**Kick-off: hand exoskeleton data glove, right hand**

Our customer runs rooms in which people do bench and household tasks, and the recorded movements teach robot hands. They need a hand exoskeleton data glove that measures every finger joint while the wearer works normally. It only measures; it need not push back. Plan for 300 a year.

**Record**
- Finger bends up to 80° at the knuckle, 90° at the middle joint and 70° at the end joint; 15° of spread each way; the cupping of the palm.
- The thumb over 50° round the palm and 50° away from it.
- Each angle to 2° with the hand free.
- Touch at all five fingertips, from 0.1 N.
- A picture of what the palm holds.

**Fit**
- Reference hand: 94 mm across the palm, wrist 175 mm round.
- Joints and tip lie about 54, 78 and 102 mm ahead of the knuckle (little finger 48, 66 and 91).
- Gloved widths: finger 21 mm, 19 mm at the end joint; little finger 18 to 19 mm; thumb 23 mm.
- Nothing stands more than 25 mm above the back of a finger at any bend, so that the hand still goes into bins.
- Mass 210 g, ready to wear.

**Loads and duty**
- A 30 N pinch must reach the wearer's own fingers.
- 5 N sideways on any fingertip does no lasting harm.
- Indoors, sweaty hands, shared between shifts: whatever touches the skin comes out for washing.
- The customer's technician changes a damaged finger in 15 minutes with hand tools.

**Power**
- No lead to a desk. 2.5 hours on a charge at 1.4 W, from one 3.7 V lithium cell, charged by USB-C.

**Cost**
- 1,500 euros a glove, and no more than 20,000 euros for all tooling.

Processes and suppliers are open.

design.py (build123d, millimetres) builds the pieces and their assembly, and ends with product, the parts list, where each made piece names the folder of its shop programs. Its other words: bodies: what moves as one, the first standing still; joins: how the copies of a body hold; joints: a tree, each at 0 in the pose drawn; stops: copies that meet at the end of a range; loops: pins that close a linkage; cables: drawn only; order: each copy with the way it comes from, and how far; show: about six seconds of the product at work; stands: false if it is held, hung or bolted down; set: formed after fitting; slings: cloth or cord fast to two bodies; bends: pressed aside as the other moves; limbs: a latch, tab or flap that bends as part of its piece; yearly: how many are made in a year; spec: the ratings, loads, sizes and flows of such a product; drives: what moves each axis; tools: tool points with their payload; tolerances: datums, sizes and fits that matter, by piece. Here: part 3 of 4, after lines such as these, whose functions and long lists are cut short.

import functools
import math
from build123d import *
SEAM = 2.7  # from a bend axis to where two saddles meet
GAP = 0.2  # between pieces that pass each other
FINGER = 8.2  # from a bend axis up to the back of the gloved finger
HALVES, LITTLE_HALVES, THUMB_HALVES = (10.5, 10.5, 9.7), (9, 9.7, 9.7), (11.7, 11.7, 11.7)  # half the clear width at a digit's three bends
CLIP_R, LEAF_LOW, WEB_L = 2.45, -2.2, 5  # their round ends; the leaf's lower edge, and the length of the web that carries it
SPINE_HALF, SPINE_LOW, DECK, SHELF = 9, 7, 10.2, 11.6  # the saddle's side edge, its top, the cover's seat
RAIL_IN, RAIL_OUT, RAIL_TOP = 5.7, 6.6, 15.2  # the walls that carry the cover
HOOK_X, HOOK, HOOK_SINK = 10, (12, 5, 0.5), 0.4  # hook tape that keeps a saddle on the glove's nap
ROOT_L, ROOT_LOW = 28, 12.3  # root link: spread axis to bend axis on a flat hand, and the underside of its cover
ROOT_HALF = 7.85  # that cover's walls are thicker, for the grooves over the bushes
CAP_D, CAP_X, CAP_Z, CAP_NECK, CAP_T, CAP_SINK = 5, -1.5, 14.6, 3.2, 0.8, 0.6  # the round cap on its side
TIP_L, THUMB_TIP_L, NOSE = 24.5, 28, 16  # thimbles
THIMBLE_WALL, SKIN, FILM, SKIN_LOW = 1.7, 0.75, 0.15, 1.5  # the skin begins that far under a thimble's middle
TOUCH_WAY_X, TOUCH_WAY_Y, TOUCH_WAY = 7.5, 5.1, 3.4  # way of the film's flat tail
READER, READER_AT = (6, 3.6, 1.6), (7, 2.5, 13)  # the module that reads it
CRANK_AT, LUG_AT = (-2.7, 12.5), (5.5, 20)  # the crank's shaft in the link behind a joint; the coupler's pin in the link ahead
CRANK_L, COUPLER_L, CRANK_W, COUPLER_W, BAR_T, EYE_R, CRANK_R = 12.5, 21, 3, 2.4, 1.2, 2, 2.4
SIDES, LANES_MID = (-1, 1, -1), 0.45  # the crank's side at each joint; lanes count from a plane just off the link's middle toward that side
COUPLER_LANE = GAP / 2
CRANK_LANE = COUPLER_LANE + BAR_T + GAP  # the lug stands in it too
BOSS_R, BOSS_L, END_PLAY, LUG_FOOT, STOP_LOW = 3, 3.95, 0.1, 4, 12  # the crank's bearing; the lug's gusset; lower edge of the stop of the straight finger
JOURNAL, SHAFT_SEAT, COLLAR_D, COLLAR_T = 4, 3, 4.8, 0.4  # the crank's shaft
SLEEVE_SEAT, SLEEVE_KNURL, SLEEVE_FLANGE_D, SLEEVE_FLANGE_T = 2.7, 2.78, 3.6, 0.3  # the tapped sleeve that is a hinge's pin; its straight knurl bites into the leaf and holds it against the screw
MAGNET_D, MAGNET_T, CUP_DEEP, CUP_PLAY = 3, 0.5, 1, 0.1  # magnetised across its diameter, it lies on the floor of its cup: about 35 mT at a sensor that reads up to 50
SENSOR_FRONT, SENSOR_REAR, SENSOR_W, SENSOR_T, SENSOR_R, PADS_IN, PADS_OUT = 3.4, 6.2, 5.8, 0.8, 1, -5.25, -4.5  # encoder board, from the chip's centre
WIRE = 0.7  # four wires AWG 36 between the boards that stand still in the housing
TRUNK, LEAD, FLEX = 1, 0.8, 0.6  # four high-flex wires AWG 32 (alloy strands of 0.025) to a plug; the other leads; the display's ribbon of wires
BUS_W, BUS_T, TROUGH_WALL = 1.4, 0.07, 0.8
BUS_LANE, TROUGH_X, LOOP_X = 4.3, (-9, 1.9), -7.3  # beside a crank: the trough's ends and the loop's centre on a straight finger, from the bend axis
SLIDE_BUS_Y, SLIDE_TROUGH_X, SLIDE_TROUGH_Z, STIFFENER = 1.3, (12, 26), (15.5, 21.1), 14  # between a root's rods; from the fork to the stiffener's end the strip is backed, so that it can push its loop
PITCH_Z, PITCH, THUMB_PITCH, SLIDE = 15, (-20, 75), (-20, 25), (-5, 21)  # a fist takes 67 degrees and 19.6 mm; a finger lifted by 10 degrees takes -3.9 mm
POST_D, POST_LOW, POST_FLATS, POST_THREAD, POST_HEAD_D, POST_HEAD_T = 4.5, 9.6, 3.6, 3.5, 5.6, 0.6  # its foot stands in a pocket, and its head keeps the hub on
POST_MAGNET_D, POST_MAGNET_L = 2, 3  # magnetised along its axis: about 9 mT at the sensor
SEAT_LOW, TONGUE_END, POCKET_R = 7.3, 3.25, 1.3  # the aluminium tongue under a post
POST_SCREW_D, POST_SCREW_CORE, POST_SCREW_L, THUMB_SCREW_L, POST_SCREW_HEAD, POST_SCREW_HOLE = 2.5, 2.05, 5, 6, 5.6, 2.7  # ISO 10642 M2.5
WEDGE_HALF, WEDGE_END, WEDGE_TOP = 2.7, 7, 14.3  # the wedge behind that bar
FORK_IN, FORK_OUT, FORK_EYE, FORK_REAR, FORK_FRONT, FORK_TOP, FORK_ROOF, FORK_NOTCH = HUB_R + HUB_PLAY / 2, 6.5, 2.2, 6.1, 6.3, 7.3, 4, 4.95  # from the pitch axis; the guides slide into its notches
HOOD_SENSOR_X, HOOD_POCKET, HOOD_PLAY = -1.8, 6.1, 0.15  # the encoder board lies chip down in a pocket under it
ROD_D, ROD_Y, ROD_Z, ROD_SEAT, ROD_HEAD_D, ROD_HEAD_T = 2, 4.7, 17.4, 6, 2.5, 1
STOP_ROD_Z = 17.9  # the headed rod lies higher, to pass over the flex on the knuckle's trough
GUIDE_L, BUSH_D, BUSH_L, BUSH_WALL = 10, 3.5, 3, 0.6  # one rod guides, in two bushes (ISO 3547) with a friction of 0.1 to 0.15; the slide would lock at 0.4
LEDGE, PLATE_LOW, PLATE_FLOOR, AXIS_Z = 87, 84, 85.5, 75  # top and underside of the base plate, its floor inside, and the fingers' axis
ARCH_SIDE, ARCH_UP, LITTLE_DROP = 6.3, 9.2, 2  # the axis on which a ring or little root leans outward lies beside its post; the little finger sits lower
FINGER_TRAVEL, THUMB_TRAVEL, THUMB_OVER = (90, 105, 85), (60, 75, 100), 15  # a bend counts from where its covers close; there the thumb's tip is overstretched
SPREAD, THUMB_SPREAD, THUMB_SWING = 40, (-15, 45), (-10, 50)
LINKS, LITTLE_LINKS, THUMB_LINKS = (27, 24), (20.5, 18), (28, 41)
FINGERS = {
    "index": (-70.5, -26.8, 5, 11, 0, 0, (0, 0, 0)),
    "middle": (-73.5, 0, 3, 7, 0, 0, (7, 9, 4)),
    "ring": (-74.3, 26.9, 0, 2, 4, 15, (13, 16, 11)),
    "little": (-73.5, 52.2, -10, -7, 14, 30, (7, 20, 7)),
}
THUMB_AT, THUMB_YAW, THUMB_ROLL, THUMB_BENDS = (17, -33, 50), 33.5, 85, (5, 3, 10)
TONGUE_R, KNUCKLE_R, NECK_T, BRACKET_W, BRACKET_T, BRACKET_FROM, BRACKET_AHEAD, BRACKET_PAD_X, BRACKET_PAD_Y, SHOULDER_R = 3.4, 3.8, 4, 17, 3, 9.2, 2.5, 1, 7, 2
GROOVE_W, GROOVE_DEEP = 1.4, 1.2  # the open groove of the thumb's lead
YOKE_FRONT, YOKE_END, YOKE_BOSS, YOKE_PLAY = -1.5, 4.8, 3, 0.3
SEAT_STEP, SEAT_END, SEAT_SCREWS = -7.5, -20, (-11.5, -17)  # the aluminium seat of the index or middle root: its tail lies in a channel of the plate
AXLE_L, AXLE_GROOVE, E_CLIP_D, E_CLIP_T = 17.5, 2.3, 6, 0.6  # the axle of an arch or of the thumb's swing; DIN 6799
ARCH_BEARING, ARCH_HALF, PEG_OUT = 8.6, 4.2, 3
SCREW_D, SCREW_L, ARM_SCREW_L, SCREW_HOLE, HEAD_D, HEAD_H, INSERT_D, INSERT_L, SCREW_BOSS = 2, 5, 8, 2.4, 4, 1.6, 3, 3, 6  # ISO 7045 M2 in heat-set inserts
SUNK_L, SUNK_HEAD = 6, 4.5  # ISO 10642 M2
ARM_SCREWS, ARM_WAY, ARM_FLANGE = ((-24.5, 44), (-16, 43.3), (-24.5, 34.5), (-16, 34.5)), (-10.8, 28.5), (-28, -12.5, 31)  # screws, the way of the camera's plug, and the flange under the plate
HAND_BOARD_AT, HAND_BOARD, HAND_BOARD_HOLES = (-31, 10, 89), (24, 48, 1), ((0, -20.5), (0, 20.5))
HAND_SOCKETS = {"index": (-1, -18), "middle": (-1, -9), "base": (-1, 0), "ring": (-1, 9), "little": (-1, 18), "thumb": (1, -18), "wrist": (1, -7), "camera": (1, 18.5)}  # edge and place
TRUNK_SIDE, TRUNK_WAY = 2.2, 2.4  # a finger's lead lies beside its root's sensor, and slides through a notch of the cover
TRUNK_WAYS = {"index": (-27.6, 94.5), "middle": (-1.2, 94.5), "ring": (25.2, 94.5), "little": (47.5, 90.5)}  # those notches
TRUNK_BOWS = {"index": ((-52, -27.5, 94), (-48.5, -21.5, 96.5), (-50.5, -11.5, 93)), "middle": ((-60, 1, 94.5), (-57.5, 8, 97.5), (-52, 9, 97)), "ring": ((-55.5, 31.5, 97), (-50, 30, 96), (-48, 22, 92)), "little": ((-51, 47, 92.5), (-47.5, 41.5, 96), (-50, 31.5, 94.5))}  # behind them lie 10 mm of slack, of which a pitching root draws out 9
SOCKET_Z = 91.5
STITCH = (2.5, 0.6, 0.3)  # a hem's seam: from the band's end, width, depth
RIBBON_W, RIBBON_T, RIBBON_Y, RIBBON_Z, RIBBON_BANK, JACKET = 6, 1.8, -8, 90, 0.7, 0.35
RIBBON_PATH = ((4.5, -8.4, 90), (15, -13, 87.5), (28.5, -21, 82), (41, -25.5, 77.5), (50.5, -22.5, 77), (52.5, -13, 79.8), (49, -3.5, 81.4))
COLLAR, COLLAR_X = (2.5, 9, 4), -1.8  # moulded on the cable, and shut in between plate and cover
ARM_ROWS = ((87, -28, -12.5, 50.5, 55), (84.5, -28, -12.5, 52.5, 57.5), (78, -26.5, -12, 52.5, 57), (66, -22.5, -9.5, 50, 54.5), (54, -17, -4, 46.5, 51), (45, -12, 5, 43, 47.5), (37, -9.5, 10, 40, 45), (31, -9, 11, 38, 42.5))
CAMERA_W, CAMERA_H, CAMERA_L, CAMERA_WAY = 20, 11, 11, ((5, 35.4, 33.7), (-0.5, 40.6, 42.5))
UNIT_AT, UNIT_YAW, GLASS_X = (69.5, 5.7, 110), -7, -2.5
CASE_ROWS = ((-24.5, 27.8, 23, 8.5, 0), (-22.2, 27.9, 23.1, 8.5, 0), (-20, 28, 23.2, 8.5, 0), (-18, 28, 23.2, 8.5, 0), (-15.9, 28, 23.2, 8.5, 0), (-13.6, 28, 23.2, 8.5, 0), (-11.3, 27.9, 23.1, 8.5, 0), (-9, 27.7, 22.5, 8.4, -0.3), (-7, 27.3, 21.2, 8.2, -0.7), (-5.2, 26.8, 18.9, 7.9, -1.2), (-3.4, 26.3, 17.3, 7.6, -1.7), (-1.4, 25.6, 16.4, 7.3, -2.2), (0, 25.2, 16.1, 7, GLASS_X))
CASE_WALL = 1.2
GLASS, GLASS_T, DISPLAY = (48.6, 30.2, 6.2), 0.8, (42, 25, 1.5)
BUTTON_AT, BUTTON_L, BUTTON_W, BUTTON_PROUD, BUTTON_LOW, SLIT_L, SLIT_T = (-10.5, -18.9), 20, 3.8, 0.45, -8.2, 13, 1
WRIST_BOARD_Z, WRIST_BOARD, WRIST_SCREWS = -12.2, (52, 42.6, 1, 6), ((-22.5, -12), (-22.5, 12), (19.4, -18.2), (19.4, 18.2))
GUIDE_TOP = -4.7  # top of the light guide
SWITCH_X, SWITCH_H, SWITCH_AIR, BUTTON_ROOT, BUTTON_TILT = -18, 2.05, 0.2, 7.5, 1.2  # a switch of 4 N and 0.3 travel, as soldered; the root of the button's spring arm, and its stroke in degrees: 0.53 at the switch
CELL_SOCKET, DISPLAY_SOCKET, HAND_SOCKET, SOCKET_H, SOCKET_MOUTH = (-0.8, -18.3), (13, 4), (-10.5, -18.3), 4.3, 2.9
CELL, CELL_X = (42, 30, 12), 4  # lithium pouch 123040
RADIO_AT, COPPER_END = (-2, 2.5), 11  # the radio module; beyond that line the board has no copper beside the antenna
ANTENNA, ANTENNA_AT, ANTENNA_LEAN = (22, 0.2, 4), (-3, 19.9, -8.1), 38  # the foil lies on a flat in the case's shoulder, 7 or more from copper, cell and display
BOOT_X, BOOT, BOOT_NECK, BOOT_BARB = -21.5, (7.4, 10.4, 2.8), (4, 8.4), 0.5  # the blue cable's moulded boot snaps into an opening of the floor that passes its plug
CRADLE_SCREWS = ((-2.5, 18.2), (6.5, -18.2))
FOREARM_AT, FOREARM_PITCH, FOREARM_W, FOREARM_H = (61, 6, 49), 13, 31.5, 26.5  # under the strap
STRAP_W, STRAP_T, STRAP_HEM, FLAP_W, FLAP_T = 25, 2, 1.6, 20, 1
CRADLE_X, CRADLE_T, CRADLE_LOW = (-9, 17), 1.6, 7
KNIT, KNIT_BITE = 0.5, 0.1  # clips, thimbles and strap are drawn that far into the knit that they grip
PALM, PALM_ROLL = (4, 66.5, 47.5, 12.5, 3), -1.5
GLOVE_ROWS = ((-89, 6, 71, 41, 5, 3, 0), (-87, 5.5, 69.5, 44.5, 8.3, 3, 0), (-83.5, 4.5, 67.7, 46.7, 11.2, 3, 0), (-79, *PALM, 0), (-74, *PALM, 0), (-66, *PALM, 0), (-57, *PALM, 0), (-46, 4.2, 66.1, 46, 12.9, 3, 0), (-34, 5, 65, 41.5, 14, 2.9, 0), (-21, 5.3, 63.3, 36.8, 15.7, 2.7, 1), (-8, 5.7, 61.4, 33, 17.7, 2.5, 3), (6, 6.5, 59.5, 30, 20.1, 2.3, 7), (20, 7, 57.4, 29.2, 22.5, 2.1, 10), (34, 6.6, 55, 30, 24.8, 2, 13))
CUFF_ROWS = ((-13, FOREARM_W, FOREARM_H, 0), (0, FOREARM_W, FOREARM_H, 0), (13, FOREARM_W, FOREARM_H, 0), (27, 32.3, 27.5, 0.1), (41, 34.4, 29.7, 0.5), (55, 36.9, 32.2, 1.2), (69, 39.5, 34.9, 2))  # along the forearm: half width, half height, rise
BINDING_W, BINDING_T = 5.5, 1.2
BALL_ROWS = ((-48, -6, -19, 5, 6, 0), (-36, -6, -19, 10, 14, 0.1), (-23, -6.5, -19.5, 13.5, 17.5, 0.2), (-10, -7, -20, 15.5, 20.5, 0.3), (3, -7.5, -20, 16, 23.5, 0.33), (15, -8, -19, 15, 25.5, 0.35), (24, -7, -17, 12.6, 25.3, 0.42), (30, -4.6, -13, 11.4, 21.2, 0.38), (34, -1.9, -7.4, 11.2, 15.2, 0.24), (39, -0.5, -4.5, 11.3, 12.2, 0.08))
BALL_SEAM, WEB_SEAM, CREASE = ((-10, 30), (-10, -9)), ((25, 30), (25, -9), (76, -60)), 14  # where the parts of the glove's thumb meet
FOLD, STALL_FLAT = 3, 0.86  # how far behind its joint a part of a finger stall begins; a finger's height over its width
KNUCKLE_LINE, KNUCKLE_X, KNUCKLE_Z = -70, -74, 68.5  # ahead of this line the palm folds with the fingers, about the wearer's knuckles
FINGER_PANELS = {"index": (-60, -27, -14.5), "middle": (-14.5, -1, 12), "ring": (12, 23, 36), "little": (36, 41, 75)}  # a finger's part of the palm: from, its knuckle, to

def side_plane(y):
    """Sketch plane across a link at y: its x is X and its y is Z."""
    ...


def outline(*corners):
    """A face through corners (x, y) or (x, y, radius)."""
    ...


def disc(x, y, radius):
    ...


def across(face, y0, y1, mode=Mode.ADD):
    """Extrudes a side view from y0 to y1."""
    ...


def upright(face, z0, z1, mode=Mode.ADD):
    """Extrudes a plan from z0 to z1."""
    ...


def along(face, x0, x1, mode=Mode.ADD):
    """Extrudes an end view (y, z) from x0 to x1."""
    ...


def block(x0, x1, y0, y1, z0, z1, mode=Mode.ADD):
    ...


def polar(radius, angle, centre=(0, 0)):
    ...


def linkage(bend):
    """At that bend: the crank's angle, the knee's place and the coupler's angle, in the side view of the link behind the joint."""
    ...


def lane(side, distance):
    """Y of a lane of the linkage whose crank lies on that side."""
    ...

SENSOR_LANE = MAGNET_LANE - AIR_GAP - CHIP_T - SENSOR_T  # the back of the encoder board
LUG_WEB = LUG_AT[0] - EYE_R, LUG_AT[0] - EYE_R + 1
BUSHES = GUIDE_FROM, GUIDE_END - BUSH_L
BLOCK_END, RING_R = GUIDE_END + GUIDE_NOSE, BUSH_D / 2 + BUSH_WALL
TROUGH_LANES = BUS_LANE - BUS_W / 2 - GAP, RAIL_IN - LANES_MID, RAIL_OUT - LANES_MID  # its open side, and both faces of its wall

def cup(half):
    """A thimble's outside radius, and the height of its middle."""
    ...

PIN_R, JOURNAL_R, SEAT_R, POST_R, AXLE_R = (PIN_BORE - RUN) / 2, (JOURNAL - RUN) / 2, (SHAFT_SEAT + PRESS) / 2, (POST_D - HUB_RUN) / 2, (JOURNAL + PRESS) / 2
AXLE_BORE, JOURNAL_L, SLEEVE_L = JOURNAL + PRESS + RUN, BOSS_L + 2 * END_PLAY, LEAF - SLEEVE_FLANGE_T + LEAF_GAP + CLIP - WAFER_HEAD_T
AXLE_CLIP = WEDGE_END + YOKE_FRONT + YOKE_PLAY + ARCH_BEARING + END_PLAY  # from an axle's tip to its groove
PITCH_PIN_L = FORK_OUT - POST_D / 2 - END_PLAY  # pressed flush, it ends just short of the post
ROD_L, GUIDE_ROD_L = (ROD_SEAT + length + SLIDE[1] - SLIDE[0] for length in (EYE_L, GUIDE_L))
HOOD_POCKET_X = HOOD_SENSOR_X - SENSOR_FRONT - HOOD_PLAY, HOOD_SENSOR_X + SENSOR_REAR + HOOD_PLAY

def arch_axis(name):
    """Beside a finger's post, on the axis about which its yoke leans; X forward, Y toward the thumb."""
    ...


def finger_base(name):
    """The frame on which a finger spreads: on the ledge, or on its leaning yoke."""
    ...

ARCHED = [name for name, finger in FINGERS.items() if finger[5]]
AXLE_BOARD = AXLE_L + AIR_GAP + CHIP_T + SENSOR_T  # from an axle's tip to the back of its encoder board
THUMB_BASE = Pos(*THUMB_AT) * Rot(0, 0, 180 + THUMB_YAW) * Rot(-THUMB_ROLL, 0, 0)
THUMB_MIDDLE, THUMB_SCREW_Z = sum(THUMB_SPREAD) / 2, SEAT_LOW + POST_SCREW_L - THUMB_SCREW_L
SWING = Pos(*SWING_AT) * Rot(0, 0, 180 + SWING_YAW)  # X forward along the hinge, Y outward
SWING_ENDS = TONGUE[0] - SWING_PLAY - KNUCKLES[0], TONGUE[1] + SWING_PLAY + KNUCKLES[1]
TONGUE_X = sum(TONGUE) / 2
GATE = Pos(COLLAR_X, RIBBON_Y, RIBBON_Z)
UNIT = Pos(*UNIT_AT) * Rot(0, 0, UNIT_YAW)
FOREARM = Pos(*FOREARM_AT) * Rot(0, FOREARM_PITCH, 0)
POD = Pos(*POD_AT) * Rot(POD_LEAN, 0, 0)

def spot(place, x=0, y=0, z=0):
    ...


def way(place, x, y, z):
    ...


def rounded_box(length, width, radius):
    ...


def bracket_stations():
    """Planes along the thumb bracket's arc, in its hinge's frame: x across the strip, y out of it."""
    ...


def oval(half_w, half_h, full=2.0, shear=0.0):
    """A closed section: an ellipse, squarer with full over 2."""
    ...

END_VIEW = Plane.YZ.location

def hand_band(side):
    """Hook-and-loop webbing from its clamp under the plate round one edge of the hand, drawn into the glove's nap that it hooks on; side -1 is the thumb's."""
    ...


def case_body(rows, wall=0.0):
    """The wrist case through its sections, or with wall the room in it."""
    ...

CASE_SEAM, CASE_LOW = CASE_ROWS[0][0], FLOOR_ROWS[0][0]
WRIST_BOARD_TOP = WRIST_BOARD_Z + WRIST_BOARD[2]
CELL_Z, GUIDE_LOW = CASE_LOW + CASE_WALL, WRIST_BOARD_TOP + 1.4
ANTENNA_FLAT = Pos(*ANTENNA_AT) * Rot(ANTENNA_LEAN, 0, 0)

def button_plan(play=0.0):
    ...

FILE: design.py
def make_button():
    """A pill in the case's shoulder, with a stem over the switch, a stop at its other end and a spring arm that ends in a foot on the board."""
    x, y = BUTTON_AT
    low = BUTTON_LOW
    with BuildPart() as button:
        upright(button_plan(), low, 0)
        add(case_body(CASE_ROWS).moved(Pos(0, 0, BUTTON_PROUD)), mode=Mode.INTERSECT)
        upright(disc(SWITCH_X, y + 0.3, 0.9), WRIST_BOARD_TOP + SWITCH_H + SWITCH_AIR, low)
        upright(disc(x + BUTTON_L / 2 - 2, y, 0.9), WRIST_BOARD_TOP + 2 * GAP, low)
        block(x + BUTTON_L / 2 - 2, BUTTON_ROOT, y - 0.6, y + 1.4, low, low + 0.8)
        block(BUTTON_ROOT, BUTTON_ROOT + 4, y - 0.6, y + 1.4, WRIST_BOARD_TOP, low + 0.8)
        block(x - SLIT_L / 2 - 0.05, x + SLIT_L / 2 + 0.05, y - SLIT_T / 2 - 0.05, y + SLIT_T / 2 + 0.05, low, 0, Mode.SUBTRACT)
    return button.part


def make_light_guide():
    """Flat; it narrows from the slit down to the lamp."""
    with BuildPart() as guide:
        upright(outline((-SLIT_L / 2, 0), (SLIT_L / 2, 0), (SLIT_L / 2, -3.5), (1.5, GUIDE_LOW - GUIDE_TOP), (-1.5, GUIDE_LOW - GUIDE_TOP), (-SLIT_L / 2, -3.5)), 0, SLIT_T)
    return guide.part


def forearm_section(grow):
    with BuildSketch(mode=Mode.PRIVATE) as face:
        Ellipse(FOREARM_W + grow, FOREARM_H + grow)
    return face.sketch


def make_wrist_strap():
    """A padded band with hemmed edges, and the hook-and-loop flap that closes over it."""
    with BuildPart() as strap:
        along(forearm_section(STRAP_T), -STRAP_W / 2, STRAP_W / 2)
        fillet(strap.faces().filter_by(Axis.X).edges(), 0.8)
        along(forearm_section(STRAP_T + FLAP_T), -FLAP_W / 2, FLAP_W / 2)
        for side in (1, -1):
            along(forearm_section(STRAP_T + 1) - forearm_section(STRAP_T - STITCH[2]), side * (STRAP_W / 2 - STRAP_HEM), side * (STRAP_W / 2 - STRAP_HEM - STITCH[1]), Mode.SUBTRACT)
        along(forearm_section(-KNIT_BITE), -STRAP_W, STRAP_W, Mode.SUBTRACT)
    return strap.part


def make_cradle():
    """In the forearm's frame: two wings over the strap, and the seat of the wrist unit."""
    (x0, x1), under, unit = CRADLE_X, STRAP_T + FLAP_T, FOREARM.inverse() * UNIT
    with BuildPart() as cradle:
        along(forearm_section(under + CRADLE_T), x0, x1)
        across(outline((x0, CRADLE_LOW, 7), (x1, CRADLE_LOW, 7), (x1, 50), (x0, 50)), -50, 50, Mode.INTERSECT)
        down = way(unit, 0, 0, -1)
        extrude(unit * Pos(0.5, 0, CASE_LOW) * rounded_box(20, 26, 4), 12, dir=down)
        for x, y in CRADLE_SCREWS:
            extrude(unit * Pos(0, 0, CASE_LOW) * (disc(x, y, SCREW_BOSS / 2) + Pos(x, y * 0.75) * rounded_box(3, 9, 0.1)), 16, dir=down)
            for d, deep in ((INSERT_D, INSERT_L), (SCREW_HOLE, INSERT_L + 0.9)):
                extrude(unit * Pos(0, 0, CASE_LOW) * disc(x, y, d / 2), deep, dir=down, mode=Mode.SUBTRACT)
        along(forearm_section(under), x0 - 10, x1 + 10, Mode.SUBTRACT)
    return cradle.part


BOOT_AT = UNIT * Pos(BOOT_X, 0, CASE_LOW)


def ribbon_stations(count):
    """Planes across the blue cable, from its collar in the hand housing round the side of the wrist to its boot under the wrist unit."""
    inlet = BOOT_AT * Pos(0, 0.5 - BOOT[1] / 2, -BOOT[2] / 2)
    path = Edge.make_spline([Vector(p) for p in (spot(GATE), *RIBBON_PATH, spot(inlet))], [Vector(1, 0, 0), Vector(way(UNIT, 0, 1, 0))], scale=False)
    planes = []
    for k in range(count + 1):
        at, ahead = path @ (k / count), path % (k / count)
        face = Vector(0, -RIBBON_BANK * math.sin(math.pi * k / count) ** 2 * min(1, max(0, RIBBON_Y - at.Y) / 12), 1)
        planes.append(Plane(at, x_dir=face.cross(ahead), z_dir=ahead))
    return planes


def make_blue_cable():
    """The flat jacket of the blue cable, with the collar and the boot that are moulded on it and take its pull."""
    (length, width, height), half, floor = BOOT, BOOT_NECK[0] / 2, CASE_WALL
    with BuildPart(mode=Mode.PRIVATE) as boot:
        upright(rounded_box(length, width, 1.5), -height, 0)
        upright(rounded_box(*BOOT_NECK, 0.6), 0, floor + 1.6)
        across(outline((-half - BOOT_BARB, floor), (half + BOOT_BARB, floor), (half, floor + 1.6), (-half, floor + 1.6)), 0.8 - BOOT_NECK[1] / 2, BOOT_NECK[1] / 2 - 0.8)
        block(-1, 1, -width / 2 + 0.4, 0, -height / 2 - RIBBON_T / 2 + JACKET, -height / 2 + RIBBON_T / 2 - JACKET, Mode.SUBTRACT)
        block(-1, 1, -2.5, 1, -height / 2 - RIBBON_T / 2 + JACKET, floor + 2, Mode.SUBTRACT)
    with BuildPart() as ribbon:
        add(BOOT_AT * boot.part)
        along(Pos(RIBBON_Y, RIBBON_Z) * rounded_box(*COLLAR[1:], 0.6), COLLAR_X - COLLAR[0] / 2, COLLAR_X + COLLAR[0] / 2)
        for wall, mode in ((0, Mode.ADD), (JACKET, Mode.SUBTRACT)):
            loft([plane * rounded_box(RIBBON_W - 2 * wall, RIBBON_T - 2 * wall, 0.6 - wall) for plane in ribbon_stations(28)], mode=mode)
        along(Pos(RIBBON_Y, RIBBON_Z) * rounded_box(RIBBON_W - 2, RIBBON_T - 2 * JACKET - 0.1, 0.2), COLLAR_X - COLLAR[0], COLLAR_X + GAP, Mode.SUBTRACT)
    return ribbon.part


def link_places(base, lengths, bends):
    """The frames of a digit's root, two links and tip."""
    places = [base]
    for length, bend in zip((ROOT_L, *lengths), bends):
        places.append(places[-1] * Pos(length, 0, 0) * Rot(0, bend, 0))
    return places

def digit(name):
    """A digit's frames, link lengths, bends, half widths and tip length."""
    if name == "thumb":
        return link_places(THUMB_BASE, THUMB_LINKS, THUMB_BENDS), THUMB_LINKS, THUMB_BENDS, THUMB_HALVES, THUMB_TIP_L
    lengths, halves = (LITTLE_LINKS, LITTLE_HALVES) if name == "little" else (LINKS, HALVES)
    return link_places(finger_base(name) * Rot(0, 0, FINGERS[name][3]), lengths, FINGERS[name][6]), lengths, FINGERS[name][6], halves, TIP_L


def cup_place(name):
    """The frame of a digit's thimble cup."""
    return digit(name)[0][3] * Rot(0, -THUMB_OVER * (name == "thumb"), 0)


def girth(place, half, halves):
    """A section of a stall, as (place, half width, half height): its back lies on the saddle, and it fills the clips."""
    height = STALL_FLAT * max(halves)
    return place * Pos(0, 0, FINGER + KNIT_BITE - height), half + KNIT_BITE, height


def stall_body(sections, wall=0.0, ruled=True):
    return Solid.make_loft([place * END_VIEW * oval(width - wall, height - wall) for place, width, height in sections], ruled)


def knit(sections, closed=False):
    """A knitted tube through those sections."""
    place, width, height = sections[-1]
    with BuildPart() as tube:
        add(stall_body(sections))
        add(stall_body([*sections[:-1], (place * Pos(-KNIT, 0, 0), width + KNIT / 2, height + KNIT / 2)] if closed else sections, KNIT), mode=Mode.SUBTRACT)
    return tube.part


def cut_thumb_crease(mode):
    """The thumb's last part reaches further back on the palm side, where the thimble folds it."""
    at = digit("thumb")[0][2] * Pos(THUMB_LINKS[1], 0, 0)
    extrude(at * (side_plane(-20) * outline((40, 20), (-FOLD - 0.5, 20), (-FOLD - 0.5, 6), (-CREASE, 1), (-CREASE, -20), (40, -20))), 40, dir=way(at, 0, 1, 0), mode=mode)


def make_glove_stall(name, number):
    """The part of a finger stall that folds with one joint, from just behind it to just behind the next."""
    places, lengths, bends, halves, tip = digit(name)
    at, half = places[number] * Pos((ROOT_L, *lengths)[number], 0, 0), halves[number]
    sections = [girth(at * Pos(-FOLD, 0, 0), half, halves), girth(at * Rot(0, bends[number] / 2, 0), half, halves)]
    if number < 2:
        return knit([*sections, *(girth(places[number + 1] * Pos(x, 0, 0), width, halves) for x, width in ((SEAM + WEB_L, half), (lengths[number] - FOLD, halves[number + 1])))])
    inside, reach = cup(half)[0] - THIMBLE_WALL + KNIT_BITE, NOSE - THIMBLE_WALL
    nose = [(SEAM + 1, inside), *((tip - NOSE + reach * math.sin(math.radians(a)), inside * math.cos(math.radians(a))) for a in (0, 25, 50, 72))]
    sections += [(cup_place(name) * Pos(x, 0, cup(half)[1]), radius, radius) for x, radius in nose]
    if name != "thumb":
        return knit(sections, closed=True)
    with BuildPart() as stall:
        add(knit([girth(at * Pos(-FOLD - CREASE, 0, 0), half, halves), *sections], closed=True))
        cut_thumb_crease(Mode.INTERSECT)
    return stall.part


@functools.cache
def hand_body(wall=0.0):
    wires = [Pos(x + (wall if k == 0 else 0), y, z) * Rot(PALM_ROLL, pitch, 0) * END_VIEW * oval(a - wall, b - wall * (1.6 if k < 2 else 1), full) for k, (x, y, z, a, b, full, pitch) in enumerate(GLOVE_ROWS)]
    wires += [FOREARM * Pos(x + (wall if x == CUFF_ROWS[-1][0] else 0), 0, z) * END_VIEW * oval(a - wall, b - wall) for x, a, b, z in CUFF_ROWS]
    return Solid.make_loft(wires)


@functools.cache
def ball_body(wall=0.0):
    places, lengths, _, halves, _ = digit("thumb")
    wires = [places[1] * Pos(x, y, z) * END_VIEW * oval(a - wall, b - wall * (1.8 if 28 < x < 36 else 1), shear=shear) for x, y, z, a, b, shear in BALL_ROWS]
    rows = (girth(places[2] * Pos(x, 0, 0), halves[2], halves) for x in (lengths[1] / 2 - SEAM, lengths[1] / 2 + SEAM, lengths[1] * 0.75, lengths[1] - FOLD + wall))
    return Solid.make_loft(wires + [place * END_VIEW * oval(a - wall, b - wall) for place, a, b in rows])


def make_glove():
    """Palm, back and cuff, as far as the knuckles; open where the thumb leaves."""
    with BuildPart() as glove:
        add(hand_body())
        add(hand_body(KNIT), mode=Mode.SUBTRACT)
        add(ball_body(KNIT), mode=Mode.SUBTRACT)
        block(2 * KNUCKLE_LINE, KNUCKLE_LINE, -100, 100, 0, 100, Mode.SUBTRACT)
    return max(glove.solids(), key=lambda s: s.volume)


def make_glove_root(name):
    """A finger's part of the palm, ahead of the knuckles, with the root of its stall."""
    (places, _, _, halves, _), (start, y, end) = digit(name), FINGER_PANELS[name]
    last, width, height = girth(places[0] * Pos(ROOT_L - FOLD, 0, 0), halves[0], halves)
    knuckle = Vector(KNUCKLE_X, y, KNUCKLE_Z)
    path = Edge.make_bezier(knuckle, knuckle.add((-5, 0, 0)), spot(last, -12, 0, 1), last.position)
    stub = [(Location(path @ t, last.orientation), width, height) for t in (0, 0.25, 0.5, 0.75, 1)]
    with BuildPart() as panel:
        add(hand_body())
        block(2 * KNUCKLE_LINE, KNUCKLE_LINE, start, end, 0, 100, Mode.INTERSECT)
        add(stall_body(stub, ruled=False))
        add(hand_body(KNIT), mode=Mode.SUBTRACT)
        add(stall_body(stub, KNIT, ruled=False), mode=Mode.SUBTRACT)
    return max(panel.solids(), key=lambda s: s.volume)


@functools.cache
def ball_knit():
    """The ball of the thumb, with the web to the index finger."""
    with BuildPart(mode=Mode.PRIVATE) as ball:
        add(ball_body())
        add(ball_body(KNIT), mode=Mode.SUBTRACT)
        add(hand_body(), mode=Mode.SUBTRACT)
    return ball.part


def thumb_panel(*corners):
    """What lies of it within an outline in the side view of the thumb's first link."""
    link = digit("thumb")[0][1]
    with BuildPart() as panel:
        add(ball_knit())
        extrude(link * (side_plane(-60) * outline(*corners)), 120, dir=way(link, 0, 1, 0), mode=Mode.INTERSECT)
    return max(panel.solids(), key=lambda s: s.volume)


def make_glove_thumb_ball():
    return thumb_panel((-70, 30), *BALL_SEAM, *WEB_SEAM[1:], (90, -70), (-70, -70))


def make_glove_thumb_back():
    return thumb_panel(*BALL_SEAM, WEB_SEAM[1], WEB_SEAM[0])


def make_glove_thumb_stall():
    with BuildPart() as stall:
        add(thumb_panel(*WEB_SEAM, (90, 30)))
        cut_thumb_crease(Mode.SUBTRACT)
    return stall.part


def make_glove_binding():
    """Tape folded over the cuff's edge, in the forearm's frame."""
    before, edge = CUFF_ROWS[-2:]
    start = [b - (b - a) * BINDING_W / (edge[0] - before[0]) for a, b in zip(before, edge)]
    with BuildPart() as binding:
        for grow, mode in ((BINDING_T, Mode.ADD), (0, Mode.SUBTRACT)):
            add(Solid.make_loft([Pos(x, 0, z) * END_VIEW * oval(w + grow, h + grow) for x, w, h, z in (start, edge)]), mode=mode)
        x, w, h, z = edge
        along(Pos(0, z) * Face(oval(w + BINDING_T, h + BINDING_T), [oval(w - BINDING_T, h - BINDING_T)]), x, x + BINDING_T)
    return binding.part


def make_thumb_band():
    return hand_band(-1)


def make_little_band():
    return hand_band(1)


# Where each copy sits, what moves as one, and how it goes together
PLACES, BODIES = {}, {"hand": []}
JOINS, JOINTS, LOOPS, STOPS, CABLES, SLINGS, TIPS, GLOVE = [], {}, [], [], [], [], [], []
HERE, FLIP, OUTWARD = Location(), Rot(180, 0, 0), {1: Rot(-90, 0, 0), -1: Rot(90, 0, 0)}  # OUTWARD turns a round piece's Z to +Y or -Y
UP, DOWN = (0, 0, 1), (0, 0, -1)
BENDS = ("knuckle", "middle", "end")  # on the thumb: its root, its knuckle and its end joint


def put(piece, body="hand", place=HERE):
    PLACES.setdefault(piece, []).append(place)
    BODIES.setdefault(body, []).append(f"{piece}-{len(PLACES[piece])}")
    return BODIES[body][-1]


def step(copies, place, direction, travel):
    return {"put": [copies] if isinstance(copies, str) else copies, "from": way(place, *direction), "travel": travel}


def group(name, first, *steps):
    return {"group": name, "steps": [{"put": [first]}, *steps]}


def line_of(place, axis):
    return {"at": [round(v, 4) for v in spot(place)], "axis": [round(v, 6) for v in way(place, *axis)]}


def joint(kind, name, on, moves, place, axis, ends=None, stops=()):
    JOINTS[name] = {"name": name, "type": kind, "on": on, "moves": moves, **line_of(place, axis)}
    if ends:
        JOINTS[name].update(range=list(ends), holds_by="hand", posed=True, lifted=True)  # it runs freely, and the wearer's finger holds it
        STOPS.extend({"joint": name, "at": end, "between": list(pair)} for end, pair in zip(ends, stops))


def cable(d, *points, finish="black rubber"):
    """Points are (body, frame, place in it, direction in it)."""
    CABLES.append({"d": d, "finish": finish, "through": [[body, spot(frame, *at), list(Vector(way(frame, *ahead)).normalized())] for body, frame, at, ahead in points]})


def on_hand(*points):
    return [("hand", HERE, at, ahead) for at, ahead in points]


def flowing(*line):
    """The inner points of a line, each with the direction from the one before it to the one after."""
    return [(at, tuple(Vector(after) - Vector(before))) for before, at, after in zip(line, line[1:], line[2:])]


def socket(name):
    """The mouth of a socket on the hand board, and the way into it."""
    edge, place = HAND_SOCKETS[name]
    return (HAND_BOARD_AT[0] + edge * HAND_BOARD[0] / 2, HAND_BOARD_AT[1] + place, SOCKET_Z), (-edge, 0, 0)


def fit_inserts(host, mouths):
    """Heat-set inserts at mouths whose Z looks out of the host."""
    inserts = [put("Insert", place=mouth) for mouth in mouths]
    JOINS.extend([insert, host, "press"] for insert in inserts)
    return step(inserts, mouths[0], UP, INSERT_L + 1)


def fit_screws(mouths, grip, travel=SCREW_L + 2, piece="Screw"):
    return step([put(piece, place=mouth * Pos(0, 0, grip)) for mouth in mouths], mouths[0], UP, travel)


def with_magnet(holder, body, floor, piece="Magnet"):
    """A shaft or post, with its magnet glued on the floor of its cup or hole."""
    magnet = put(piece, body, floor)
    JOINS.append([magnet, holder, "glue"])
    return group(holder, holder, step(magnet, floor, UP, 5))


def fit_encoder(host, body, place):
    """An encoder board whose chip looks along the Z of the place where its back lies; its pads are toward -X."""
    board = put("Encoder board", body, place)
    JOINS.append([board, host, "glue"])
    return board


def pads(body, board, row, ahead, d=WIRE):
    """The point of a lead that lies on a row of pads of an encoder board."""
    return body, board, (row, 0, SENSOR_T + d / 2), ahead


def flex(*points):
    cable(BUS_T, *points, finish="#1b1b1c plastic")


def fit_axle(holder, body, host, tip, upward):
    """An axle that is pressed into a yoke or the thumb's bracket, along the Z of its tip, and its encoder board, turned by `upward` degrees."""
    axle, board = put("Axle", body, tip), tip * Pos(0, 0, AXLE_BOARD) * FLIP * Rot(0, 0, upward)
    JOINS.append([axle, holder, "press"])
    return axle, with_magnet(axle, body, tip * Pos(0, 0, AXLE_L - CUP_DEEP)), fit_encoder(host, "hand", board), board


def fit_bend(name, behind, ahead, frames, at, bend, travel, half, side, between):
    """One bend joint at the place `at` of the link behind: hinge pins, linkage, magnet and encoder. Gives the steps, with others between encoder and next link, the place of its board, and the flex's way across it."""
    crank_body, coupler_body, link = f"{name} crank", f"{name} coupler", at * Rot(0, bend, 0)
    crank_angle, knee, coupler_angle = linkage(bend)
    shaft_at, knee_at, lug_at = at * Pos(CRANK_AT[0], 0, CRANK_AT[1]), at * Pos(knee[0], 0, knee[1]), link * Pos(LUG_AT[0], 0, LUG_AT[1])
    crank_at, coupler_at = shaft_at * Rot(0, -crank_angle, 0), knee_at * Rot(0, -coupler_angle, 0)
    crank_face, coupler_face = Pos(0, lane(side, CRANK_LANE), 0), Pos(0, lane(side, COUPLER_LANE + BAR_T), 0)
    crank, shaft = put("Crank", crank_body, crank_at * crank_face * OUTWARD[side]), put("Crank shaft", crank_body, shoulder := crank_at * crank_face * OUTWARD[-side])
    coupler = put("Coupler", coupler_body, coupler_at * coupler_face * OUTWARD[-side])
    knee_pin, lug_pin = (put("Shoulder pin", coupler_body, place * coupler_face * OUTWARD[side]) for place in (knee_at, lug_at))
    sleeves = [put("Hinge sleeve", ahead, link * Pos(0, s * (half + SLEEVE_FLANGE_T), 0) * OUTWARD[-s]) for s in (1, -1)]
    screws = [put("Hinge screw", ahead, link * Pos(0, s * (half + SLEEVE_FLANGE_T + SLEEVE_L), 0) * OUTWARD[s]) for s in (1, -1)]
    board_at = shaft_at * Pos(0, lane(side, SENSOR_LANE), 0) * OUTWARD[side]
    board = fit_encoder(frames[0], behind, board_at)
    JOINS.extend([[shaft, crank, "press"], [knee_pin, coupler, "stake"], [lug_pin, coupler, "stake"], *([sleeve, frames[1], "press"] for sleeve in sleeves)])
    joint("hinge", name, behind, ahead, at, (0, 1, 0), (-bend, travel - bend), (frames, (crank, frames[0])))
    joint("hinge", crank_body, behind, crank_body, shaft_at, (0, 1, 0))
    joint("hinge", coupler_body, crank_body, coupler_body, knee_at, (0, 1, 0))
    LOOPS.append({"between": [coupler_body, ahead], **line_of(lug_at, (0, 1, 0))})
    steps = [
        group(crank_body, coupler, step(crank, at, (0, side, 0), 2), step(knee_pin, at, (0, side, 0), 4)), step("@" + crank_body, at, UP, 14),
        with_magnet(shaft, crank_body, shoulder * Pos(0, 0, JOURNAL_L + COLLAR_T - CUP_DEEP)), step("@" + shaft, at, (0, -side, 0), 12), step(board, at, UP, 14),
        *between, step(frames[1], link, (1, 0, 0), 10), step(lug_pin, at, (0, side, 0), 8),
        *(step(piece, at, (0, s * way_in, 0), 3) for way_in, pair in ((-1, sleeves), (1, screws)) for piece, s in zip(pair, (1, -1))),
    ]
    y, beside, low, high, lid = lane(side, BUS_LANE), lane(side, TROUGH_LANES[0] - GAP), DECK + BUS_T, RAIL_TOP - BUS_T, RAIL_TOP + TROUGH_WALL + BUS_T
    radius, fold, cross = (high - low) / 2, (lid - high) / 2, TROUGH_X[0] + BUS_W / 2
    loop = LOOP_X + math.hypot(SEAM, DECK) * math.radians(bend) / 2
    harness = [pads(behind, board_at, PADS_OUT, (-0.4, side, 0.3), BUS_T)] + [(behind, at, place, ahead_of) for place, ahead_of in (
        ((cross, lane(side, SENSOR_LANE + 2.5), low), (0, side, 0)), ((cross, lane(side, CRANK_LANE + 0.7), low), (0, side, 0)),  # across the deck, under the crank
        ((cross, beside, low + 1), UP), ((cross, beside, lid - BUS_T), UP), ((cross + 1, y, lid), (1, 0, 0)),  # onto the lid
        ((TROUGH_X[1], y, lid), (1, 0, 0)), ((TROUGH_X[1] + fold, y, lid - fold), DOWN), ((TROUGH_X[1], y, high), (-1, 0, 0)),  # round its front edge
        ((loop, y, high), (-1, 0, 0)), ((loop - radius, y, low + radius), DOWN), ((loop, y, low), (1, 0, 0)), ((CLIP_R, y, low), (1, 0, 0)),  # the loop
    )] + [(ahead, link, (x, y, low), (1, 0, 0)) for x in (SEAM + GAP, LUG_WEB[1])]
    return steps, board_at, harness


def fit_root(name, holder, holder_body, base, drawn, ends, frame):
    """Post, hub, fork, bushes and rods: the root spreads, pitches and slides. Gives the steps, and the place of the encoder board that reads the first two."""
    thumb, hub_body, fork_body, root, lying = name == "thumb", f"{name} hub", f"{name} fork", f"{name} root", Rot(0, 90, 0)
    seat, centre = base * Rot(0, 0, sum(ends) / 2), base * Rot(0, 0, drawn) * Pos(0, 0, PITCH_Z)
    post, hub_copy, fork = put("Root post", holder_body, seat * Pos(0, 0, POST_LOW)), put("Thumb hub" if thumb else "Hub", hub_body, centre), put("Fork", fork_body, centre)
    pins = [put("Pitch pin", fork_body, centre * Pos(0, side * (FORK_OUT - PITCH_PIN_L), 0) * OUTWARD[side]) for side in (1, -1)]
    rods = [put(piece, fork_body, centre * Pos(FORK_EYE - ROD_SEAT, side * ROD_Y, z - PITCH_Z) * lying) for piece, side, z in (("Rod", -1, STOP_ROD_Z), ("Guide rod", 1, ROD_Z))]
    bushes = [put("Bush", root, centre * Pos(x, ROD_Y, ROD_Z - PITCH_Z) * lying) for x in BUSHES]
    board_at = centre * Pos(HOOD_SENSOR_X, 0, HOOD_POCKET) * Rot(0, 180, 0)
    JOINS.extend([*([pin, fork, "press"] for pin in pins), *([bush, frame, "press"] for bush in bushes), *([rod, fork, "glue"] for rod in rods)])  # the rods are set with retaining compound
    joint("hinge", f"{name} spread", holder_body, hub_body, base, UP, [end - drawn for end in ends], [(hub_copy, holder)] * 2)
    joint("hinge", f"{name} pitch", hub_body, fork_body, centre, (0, 1, 0), THUMB_PITCH if thumb else PITCH, [(fork, hub_copy), (fork, hub_copy if thumb else holder)])
    joint("slide", f"{name} slide", fork_body, root, centre, (1, 0, 0), SLIDE, [(fork, frame), (rods[0], frame)])
    JOINTS[f"{name} pitch"]["after"] = {f"{name} slide": SLIDE[1]}  # the finger draws the root out as its knuckle bends
    hood = group(fork_body, fork, step(fit_encoder(fork, fork_body, board_at), base, DOWN, 9))  # the board is potted in its pocket once its leads are on; the resin is not drawn
    unit = with_magnet(post, holder_body, seat * Pos(-POST_MAGNET_L / 2, 0, PITCH_Z) * lying, "Post magnet")
    unit["steps"] += [step(hub_copy, base, DOWN, 8), hood, step("@" + fork_body, base, UP, 6), *(step(pin, centre, (0, side, 0), 5) for pin, side in zip(pins, (1, -1)))]
    return [*(step(bush, centre, (-1, 0, 0), GUIDE_L + 1) for bush in reversed(bushes)), unit, step("@" + post, centre, (-1, 0, 0), 5), step(rods, centre, (1, 0, 0), GUIDE_ROD_L + 1)], board_at


def fit_digit(name, base, holder, holder_body, drawn, ends):
    """A chain from its root to its tip, built aside, set on its holder and held by one screw. Gives the steps, and the start of its lead."""
    places, lengths, bends, halves, tip = digit(name)
    thumb, cup_at = name == "thumb", cup_place(name)
    kinds = ("root frame", "first frame", "second frame", "thimble", "root cover", "first cover", "second cover", "tip cover", "touch array", "skin")
    pieces = [(f"{name} {kind}" if thumb or (name == "little" and kind.startswith(("root f", "first", "second"))) else kind).capitalize() for kind in kinds]
    bodies = [f"{name} {link}" for link in ("root", "first link", "second link", "tip")]
    frames, covers = ([put(*each) for each in zip(row, bodies, places)] for row in (pieces[:4], pieces[4:8]))
    array, skin = (put(piece, bodies[3], cup_at) for piece in pieces[8:])
    reader, tape = put("Touch reader", bodies[3], places[3] * Pos(*READER_AT)), put("Hook tape", bodies[1 + thumb], places[1 + thumb] * Pos(HOOK_X, 0, FINGER + HOOK_SINK))
    JOINS.extend([[cover, frame, "snap"] for cover, frame in zip(covers, frames)] + [[array, frames[3], "glue"], [skin, array, "overmould"], [reader, frames[3], "glue"], [tape, frames[1 + thumb], "glue"]])
    radius, middle = cup(halves[2])
    TIPS.append({"on": skin, "at": spot(cup_at, tip - NOSE + 4, 0, middle - radius), "payload_kg": 0})

    root_steps, root_board = fit_root(name, holder, holder_body, base, drawn, ends, frames[0])
    fork, y, start, (low, high) = f"{name} fork", SLIDE_BUS_Y, SLIDE_TROUGH_X[0], (SLIDE_TROUGH_Z[0] + BUS_T, SLIDE_TROUGH_Z[1] - BUS_T)
    loop, radius, web = start + 3 * GAP + SLIDE[1] / 2, (high - low) / 2, y + BUS_W / 2 + TROUGH_WALL + GAP
    harness = [pads(fork, root_board, PADS_OUT, (-1, 0.8, 0.1), BUS_T), (fork, places[0], (HOOD_POCKET_X[1], y, PITCH_Z + FORK_NOTCH - GAP), (1, 0, -0.2)), (fork, places[0], (STIFFENER, y, low), (1, 0, 0))]
    harness += [(bodies[0], places[0], at, ahead) for at, ahead in (
        ((loop, y, low), (1, 0, 0)), ((loop + radius, y, low + radius), UP), ((loop, y, high), (-1, 0, 0)), ((start + 3 * GAP, y, high), (-1, 0, 0)),  # the loop
        ((start - 0.5, (y + web) / 2, high - GAP), (0, 1, -0.2)), ((start + 3 * GAP, web, high - 0.5), (1, 0, 0)), ((BLOCK_END, web, high - 0.5), (1, 0, 0)), ((BLOCK_END + 1.5, web + GAP, ROD_Z), DOWN),  # round the web, and down to the board
    )]
    steps = []
    for k, (length, bend, travel) in enumerate(zip((ROOT_L, *lengths), bends, THUMB_TRAVEL if thumb else FINGER_TRAVEL)):
        more, board, onward = fit_bend(f"{name} {BENDS[k]}", *bodies[k : k + 2], frames[k : k + 2], places[k] * Pos(length, 0, 0), bend, travel, halves[k], SIDES[k], () if k else root_steps)
        flex(*harness, pads(bodies[k], board, PADS_IN, (0.6, SIDES[k] * (1 if k else -1), -0.2), BUS_T))
        steps, harness = steps + more, onward
    x, y, z = READER_AT
    flex(*harness, (bodies[3], places[3], (x - 0.5, lane(SIDES[2], BUS_LANE), z - 0.5), (1, 0, 1)), (bodies[3], places[3], (x + 3.9, -0.6, z + 1.6), (0, 1, 0.3)), (bodies[3], places[3], (x + 1.5, y, z + READER[2] + BUS_T / 2), (-1, 0.6, -0.2)))
    groove = radius - THIMBLE_WALL + 0.3
    tail = [(bodies[3], cup_at, (TOUCH_WAY_X, *polar(r, a, (0, middle))), (0, *polar(1, a + 90))) for r, a in ((radius - SKIN - FILM / 2 - 0.1, -15), (groove, -4), (groove, 20), (groove - 0.1, 52))]
    way_x = TOUCH_WAY_X - DECK * math.tan(math.radians(THUMB_OVER * thumb)) / 2
    cable(FILM, *tail, (bodies[3], places[3], (way_x, TOUCH_WAY_Y, DECK - 1), UP), (bodies[3], places[3], (way_x, y + READER[1] / 2 + FILM / 2, z + READER[2] / 2), (0, -1, 0)), finish="#b8862b plastic")

    steps += [step(tape, places[1 + thumb], DOWN, 3), step(reader, places[3], UP, 10), group(skin, array, step(skin, cup_at, DOWN, 12)), step("@" + skin, cup_at, DOWN, 12)]
    steps += [step(cover, place, UP, 15) for cover, place in zip(covers, places)]
    for side in () if thumb else (1, -1):
        cap = put("Root cap", bodies[0], places[0] * Pos(ROOT_L + CAP_X, CAP_T / 2 + side * (ROOT_HALF - CAP_SINK + CAP_T / 2), CAP_Z) * OUTWARD[-1])
        JOINS.append([cap, covers[0], "glue"])
        steps.append(step(cap, places[0], (0, side, 0), 3))

    for k in (2,) if thumb else range(3):
        stall = put(f"Glove {name} {BENDS[k]}", bodies[k + 1])
        GLOVE.append(stall)
        JOINS.append([stall, frames[k + 1], "clamp"])  # the springy clips grip the gloved finger; nothing is sewn to a frame, so the glove comes out for washing
        SLINGS.append([stall, *bodies[k : k + 2]])
    screw = put("Thumb post screw" if thumb else "Post screw", holder_body, base * Pos(0, 0, THUMB_SCREW_Z if thumb else SEAT_LOW) * FLIP)
    side, z = TRUNK_SIDE * (-1 if thumb else 1), PITCH_Z + HOOD_POCKET - SENSOR_T - TRUNK / 2
    lead = [pads(fork, root_board, PADS_IN, (0.6, side / TRUNK_SIDE, 0), TRUNK), (fork, places[0], (-1, side, z), (-1, 0, 0)), (fork, places[0], (HOOD_POCKET_X[0], side, PITCH_Z + FORK_ROOF - TRUNK / 2 - END_PLAY), (-1, 0, 0.1))]
    return [group(name, frames[0], *steps), step("@" + name, base, UP, 25), step(screw, base, DOWN, THUMB_SCREW_L + 2)], lead


def fit_finger(name, plate):
    """Gives the steps for a finger's yoke or seat, those for its chain, and the place of its arch's encoder board."""
    (x, _, middle, drawn, arch, travel, _), base, body, board_at = FINGERS[name], finger_base(name), "hand", None
    if name in ARCHED:
        body, axis = f"{name} yoke", arch_axis(name)
        holder, peg = put(body.capitalize(), body, base), put("Stop peg", body, base * Pos(-WEDGE_END - PEG_OUT, 0, ARCH_UP) * Rot(0, 90, 0))
        tip = axis * Pos(YOKE_FRONT, 0, 0) * Rot(0, -90, 0)
        axle, unit, board, board_at = fit_axle(holder, body, plate, tip, 180)
        clip = put("E-clip", body, tip * Pos(0, 0, AXLE_CLIP) * Rot(0, 0, 180))
        JOINS.extend([[peg, holder, "press"], [clip, axle, "snap"]])
        joint("hinge", f"{name} arch", "hand", body, axis, (1, 0, 0), (-arch, travel - arch), [(peg, plate)] * 2)
        steps = [group(body, holder, unit, step("@" + axle, axis, (-1, 0, 0), 7), step(peg, axis, (-1, 0, 0), 4)), step("@" + body, axis, (1, 0, 0), AXLE_L), step(clip, axis, UP, 10), step(board, axis, UP, 12)]
    else:
        seat = base * Rot(0, 0, middle)
        holder = put("Root seat", place=seat)
        steps = [step(holder, seat, UP, 8), fit_screws([seat * Pos(place, 0, PLATE_LOW - AXIS_Z) * FLIP for place in SEAT_SCREWS], 0, SUNK_L + 2, "Sunk screw")]
    chain, lead = fit_digit(name, base, holder, body, drawn, (middle - SPREAD / 2, middle + SPREAD / 2))
    (y, z), (mouth, into) = TRUNK_WAYS[name], socket(name)
    notch = x + 9.5, y, z
    cable(TRUNK, *lead, *on_hand((notch, (1, 0, 0)), *flowing(notch, *TRUNK_BOWS[name], mouth), (mouth, into)))
    return steps, chain, board_at


def fit_thumb(plate, cover):
    body, tip = "thumb bracket", SWING * Pos(SWING_ENDS[0], 0, 0) * Rot(0, 90, 0)
    bracket, seat = put("Thumb bracket", body, SWING), put("Thumb seat", body, THUMB_BASE)
    JOINS.append([seat, bracket, "glue"])
    axle, unit, board, board_at = fit_axle(bracket, body, plate, tip, -90)
    joint("hinge", "thumb swing", "hand", body, SWING, (1, 0, 0), THUMB_SWING, ((bracket, plate), (bracket, cover)))
    chain, lead = fit_digit("thumb", THUMB_BASE, seat, body, 0, THUMB_SPREAD)
    under, low = GROOVE_DEEP / 2 - BRACKET_T / 2, SEAT_LOW - TRUNK / 2 - 0.1
    behind = [(body, THUMB_BASE, at, ahead) for at, ahead in (((-9.6, -5.4, 16.4), (-0.3, -0.7, -1)), ((-9.2, -9, SEAT_LOW + 2.5), (0.2, -0.15, -1)), ((-5, -9.4, low - 0.2), (1, -0.3, 0)), ((0.4, -11.6, low + 0.9), (0.3, -1, 0.5)))]
    groove = [(body, SWING * plane.location, (0, under, 0), UP) for plane in reversed(bracket_stations()[:-2])]
    cable(TRUNK, *lead, *behind, *groove, (body, SWING, (TONGUE_X, 3.6, under - 0.3), (0, -1, -0.25)), (body, SWING, (TONGUE_X, 0, -AXLE_R - TRUNK / 2 - 0.05), (0, -1, 0)), ("hand", SWING, (TONGUE_X + 0.8, -4.4, -1), (0.5, -1, 0.4)), *on_hand(((-11.5, -9.5, SOCKET_Z), (-1, 0.6, 0)), socket("thumb")))
    return [step(bracket, HERE, UP, 12), unit, step("@" + axle, SWING, (-1, 0, 0), AXLE_L + 4), step(board, HERE, UP, 10), step(seat, THUMB_BASE, UP, 5)], chain, board_at


def lay_base_leads(ring, little, swing):
    """The encoders of the two arches and of the thumb's swing hang on one plug, one after the other."""
    mouth, into = socket("base")
    cable(TRUNK, *on_hand((mouth, (-1, 0, 0)), ((-50, 15, 93.5), (-0.5, 1, 0.3)), ((-55, 36, 92.5), (0, 1, -0.1))), pads("hand", little, PADS_IN, (0.3, -1, -0.1), TRUNK))
    cable(WIRE, pads("hand", little, PADS_OUT, (-0.4, 1, 0.3)), *on_hand(((-56.5, 38, 91), (0, -1, 0.1))), pads("hand", ring, PADS_IN, (0, 1, -0.2)))
    cable(WIRE, pads("hand", ring, PADS_OUT, (-0.2, 1, 0.2)), *on_hand(((-49, 9, 88.3), (0.5, -1, -0.1)), ((-44.5, -11, 87.8), (0.1, -1, 0)), ((-39, -16.5, 88), (1, -0.1, 0)), ((-22, -14.5, 89), (1, 0.3, 0))), pads("hand", swing, PADS_IN, (1, 0, -0.1)))

def fit_camera(plate):
    """The steps that build the camera arm and screw it under the plate."""
    arm, camera, window = put("Camera arm"), put("Camera", place=POD * Pos(CAMERA_L, 0, 0) * END_VIEW * Rot(0, 180, 0)), put("Camera window", place=POD * END_VIEW)
    JOINS.extend([[camera, arm, "glue"], [window, arm, "glue"]])
    start, end = (Vector(p) for p in CAMERA_WAY)
    groove = flowing(*(((x0 + x1) / 2, y0 + 0.7, z) for z, x0, x1, y0, _ in ARM_ROWS[6:1:-1]))
    x, low = sum(ARM_FLANGE[:2]) / 2, PLATE_LOW - ARM_SCREW_L + INSERT_L + 0.4
    flange = (((x + 2.2, 52.2, low - 6), (-0.3, 0.2, 1)), ((x + 0.2, 52.8, low - 1.8), (-0.2, -0.2, 1)), ((x, 50, low), (0, -1, 0)), ((x, ARM_FLANGE[2], low), (0, -1, 0)), ((x + 4.5, ARM_WAY[1] - 1, low + 1), (1, 0, 0.2)))
    cable(LEAD, ("hand", POD, (CAMERA_L + LEAD / 2, 1, 0), (1, 0, 0)), ("hand", POD, (CAMERA_L + 3.6, 4.5, 1.2), (0, 1, 0.4)), *on_hand((tuple((start + end) / 2), tuple(end - start)), *groove, *flange, ((*ARM_WAY, PLATE_LOW + 2), UP), socket("camera")))
    mouths = [Pos(x, y, PLATE_LOW) * FLIP for x, y in ARM_SCREWS]
    return [fit_inserts(plate, mouths), group("camera", arm, step(camera, POD, (-1, 0, 0), 15), step(window, POD, (-1, 0, 0), 4)), {"put": ["@camera"], "path": [[0, 0, -4], [0, 40, 0]]}, fit_screws(mouths, ARM_SCREW_L - INSERT_L, ARM_SCREW_L + 2, "Arm screw")]


def in_unit(d, *points, finish="black rubber"):
    cable(d, *(("hand", UNIT, at, ahead) for at, ahead in points), finish=finish)


def fit_wrist_unit():
    """Its leads are long enough to be plugged while the board is held beside the case, and the case beside the floor."""
    cradle, floor, case, ribbon = put("Cradle", place=FOREARM), put("Wrist floor", place=UNIT), put("Wrist case", place=UNIT), put("Blue cable")
    glass, display = put("Glass", place=UNIT * Pos(GLASS_X, 0, 0)), put("Display", place=UNIT * Pos(GLASS_X, 0, -GLASS_T))
    cell, board, button = put("Cell", place=UNIT * Pos(CELL_X, 0, CELL_Z)), put("Wrist board", place=UNIT * Pos(0, 0, WRIST_BOARD_Z)), put("Button", place=UNIT)
    guide = put("Light guide", place=UNIT * Pos(BUTTON_AT[0], BUTTON_AT[1] + SLIT_T / 2, GUIDE_TOP) * OUTWARD[-1])
    antenna, (x, y), z = put("Antenna", place=UNIT * ANTENNA_FLAT), RADIO_AT, WRIST_BOARD_TOP + 3.2
    coax = ((ANTENNA_AT[0], COPPER_END + 1, z), (-0.3, -1, 0)), ((x - 6, y, z), (0, -1, 0)), ((x, y - 5, z), (1, 0, 0)), ((x + 5, y, z), (0, 1, 0)), ((x + 1, y + 6, z - 0.4), (-1, 0.5, -0.1))
    in_unit(LEAD, (spot(ANTENNA_FLAT, 0, -ANTENNA[1] - LEAD / 2), (0, -1, 0)), *coax, finish="grey rubber")  # it leaves the foil at right angles
    # The cell lies on stretch-release tape and is changed by its pull tab; glass, display and antenna are on adhesive tape too
    JOINS.extend([[antenna, case, "glue"], [glass, case, "glue"], [display, glass, "glue"], [cell, floor, "glue"], [button, board, "glue"], [guide, button, "glue"], [ribbon, floor, "snap"]])
    below, above = [UNIT * Pos(x, y, CASE_LOW) for x, y in CRADLE_SCREWS], [UNIT * Pos(x, y, WRIST_BOARD_TOP) * FLIP for x, y in WRIST_SCREWS]
    (x, y), plug = CELL_SOCKET, WRIST_BOARD_Z - SOCKET_H
    for pin, colour in ((1, "red"), (0, "black"), (-1, "yellow")):  # plus, minus, thermistor
        in_unit(LEAD, ((15 + pin, -CELL[1] / 2 - 0.3, plug + 1), (-0.5, -1, 0)), ((8, y + pin, plug + 0.5), (-1, 0, -0.2)), ((x + 3 + pin, y + pin / 2, plug - 2), (-1, 0, 0)), ((x + pin, y, WRIST_BOARD_Z - SOCKET_MOUTH), UP), finish=f"{colour} rubber")
    (x, y), back = DISPLAY_SOCKET, -GLASS_T - DISPLAY[2]
    in_unit(FLEX, ((-6, y, back - FLEX / 2), (-1, 0, 0)), ((-12, y, back - 2.3), DOWN), ((-8, y, back - 4.3), (1, 0, 0)), ((x - 2.5, y, WRIST_BOARD_TOP + SOCKET_H + 2.5), (1, 0, 0)), ((x, y, WRIST_BOARD_TOP + SOCKET_H), DOWN), finish="grey rubber")
    mouth, _ = socket("wrist")
    jacket = [("hand", plane.location, (0, 0, 0), UP) for plane in ribbon_stations(18)]
    inside = (((BOOT_X, -0.6, CASE_LOW + 2), UP), ((BOOT_X + 2.4, -5, plug - 0.3), (0.3, -1, 0)), ((-18.2, -12, plug - 1.3), (0, -1, -0.2)), ((-14, -18, plug - 2.6), (1, -0.2, 0)), ((*HAND_SOCKET, plug), UP))
    cable(LEAD, *on_hand((mouth, (1, 0, 0)), ((-11, -2.5, RIBBON_Z + 0.8), (0.4, -1, 0)), (spot(GATE, -3), (1, 0, 0))), *jacket, *(("hand", UNIT, at, ahead) for at, ahead in inside))
    top = group("wrist top", case, fit_inserts(case, above), step(antenna, UNIT, DOWN, 20), group("screen", glass, step(display, UNIT, DOWN, 3)), step("@screen", UNIT, UP, 5), group("wrist board", board, step(button, UNIT, UP, 5), step(guide, UNIT, UP, 8)), step("@wrist board", UNIT, DOWN, 26))
    bottom = group("wrist floor", floor, step(ribbon, UNIT, DOWN, 5))
    return group("wrist unit", cradle, fit_inserts(cradle, below), bottom, step("@wrist floor", UNIT, UP, 5), fit_screws(below, SCREW_L - INSERT_L), step(cell, UNIT, UP, 19), top, step("@wrist top", UNIT, UP, 19), fit_screws(above, SCREW_L - INSERT_L, 19))
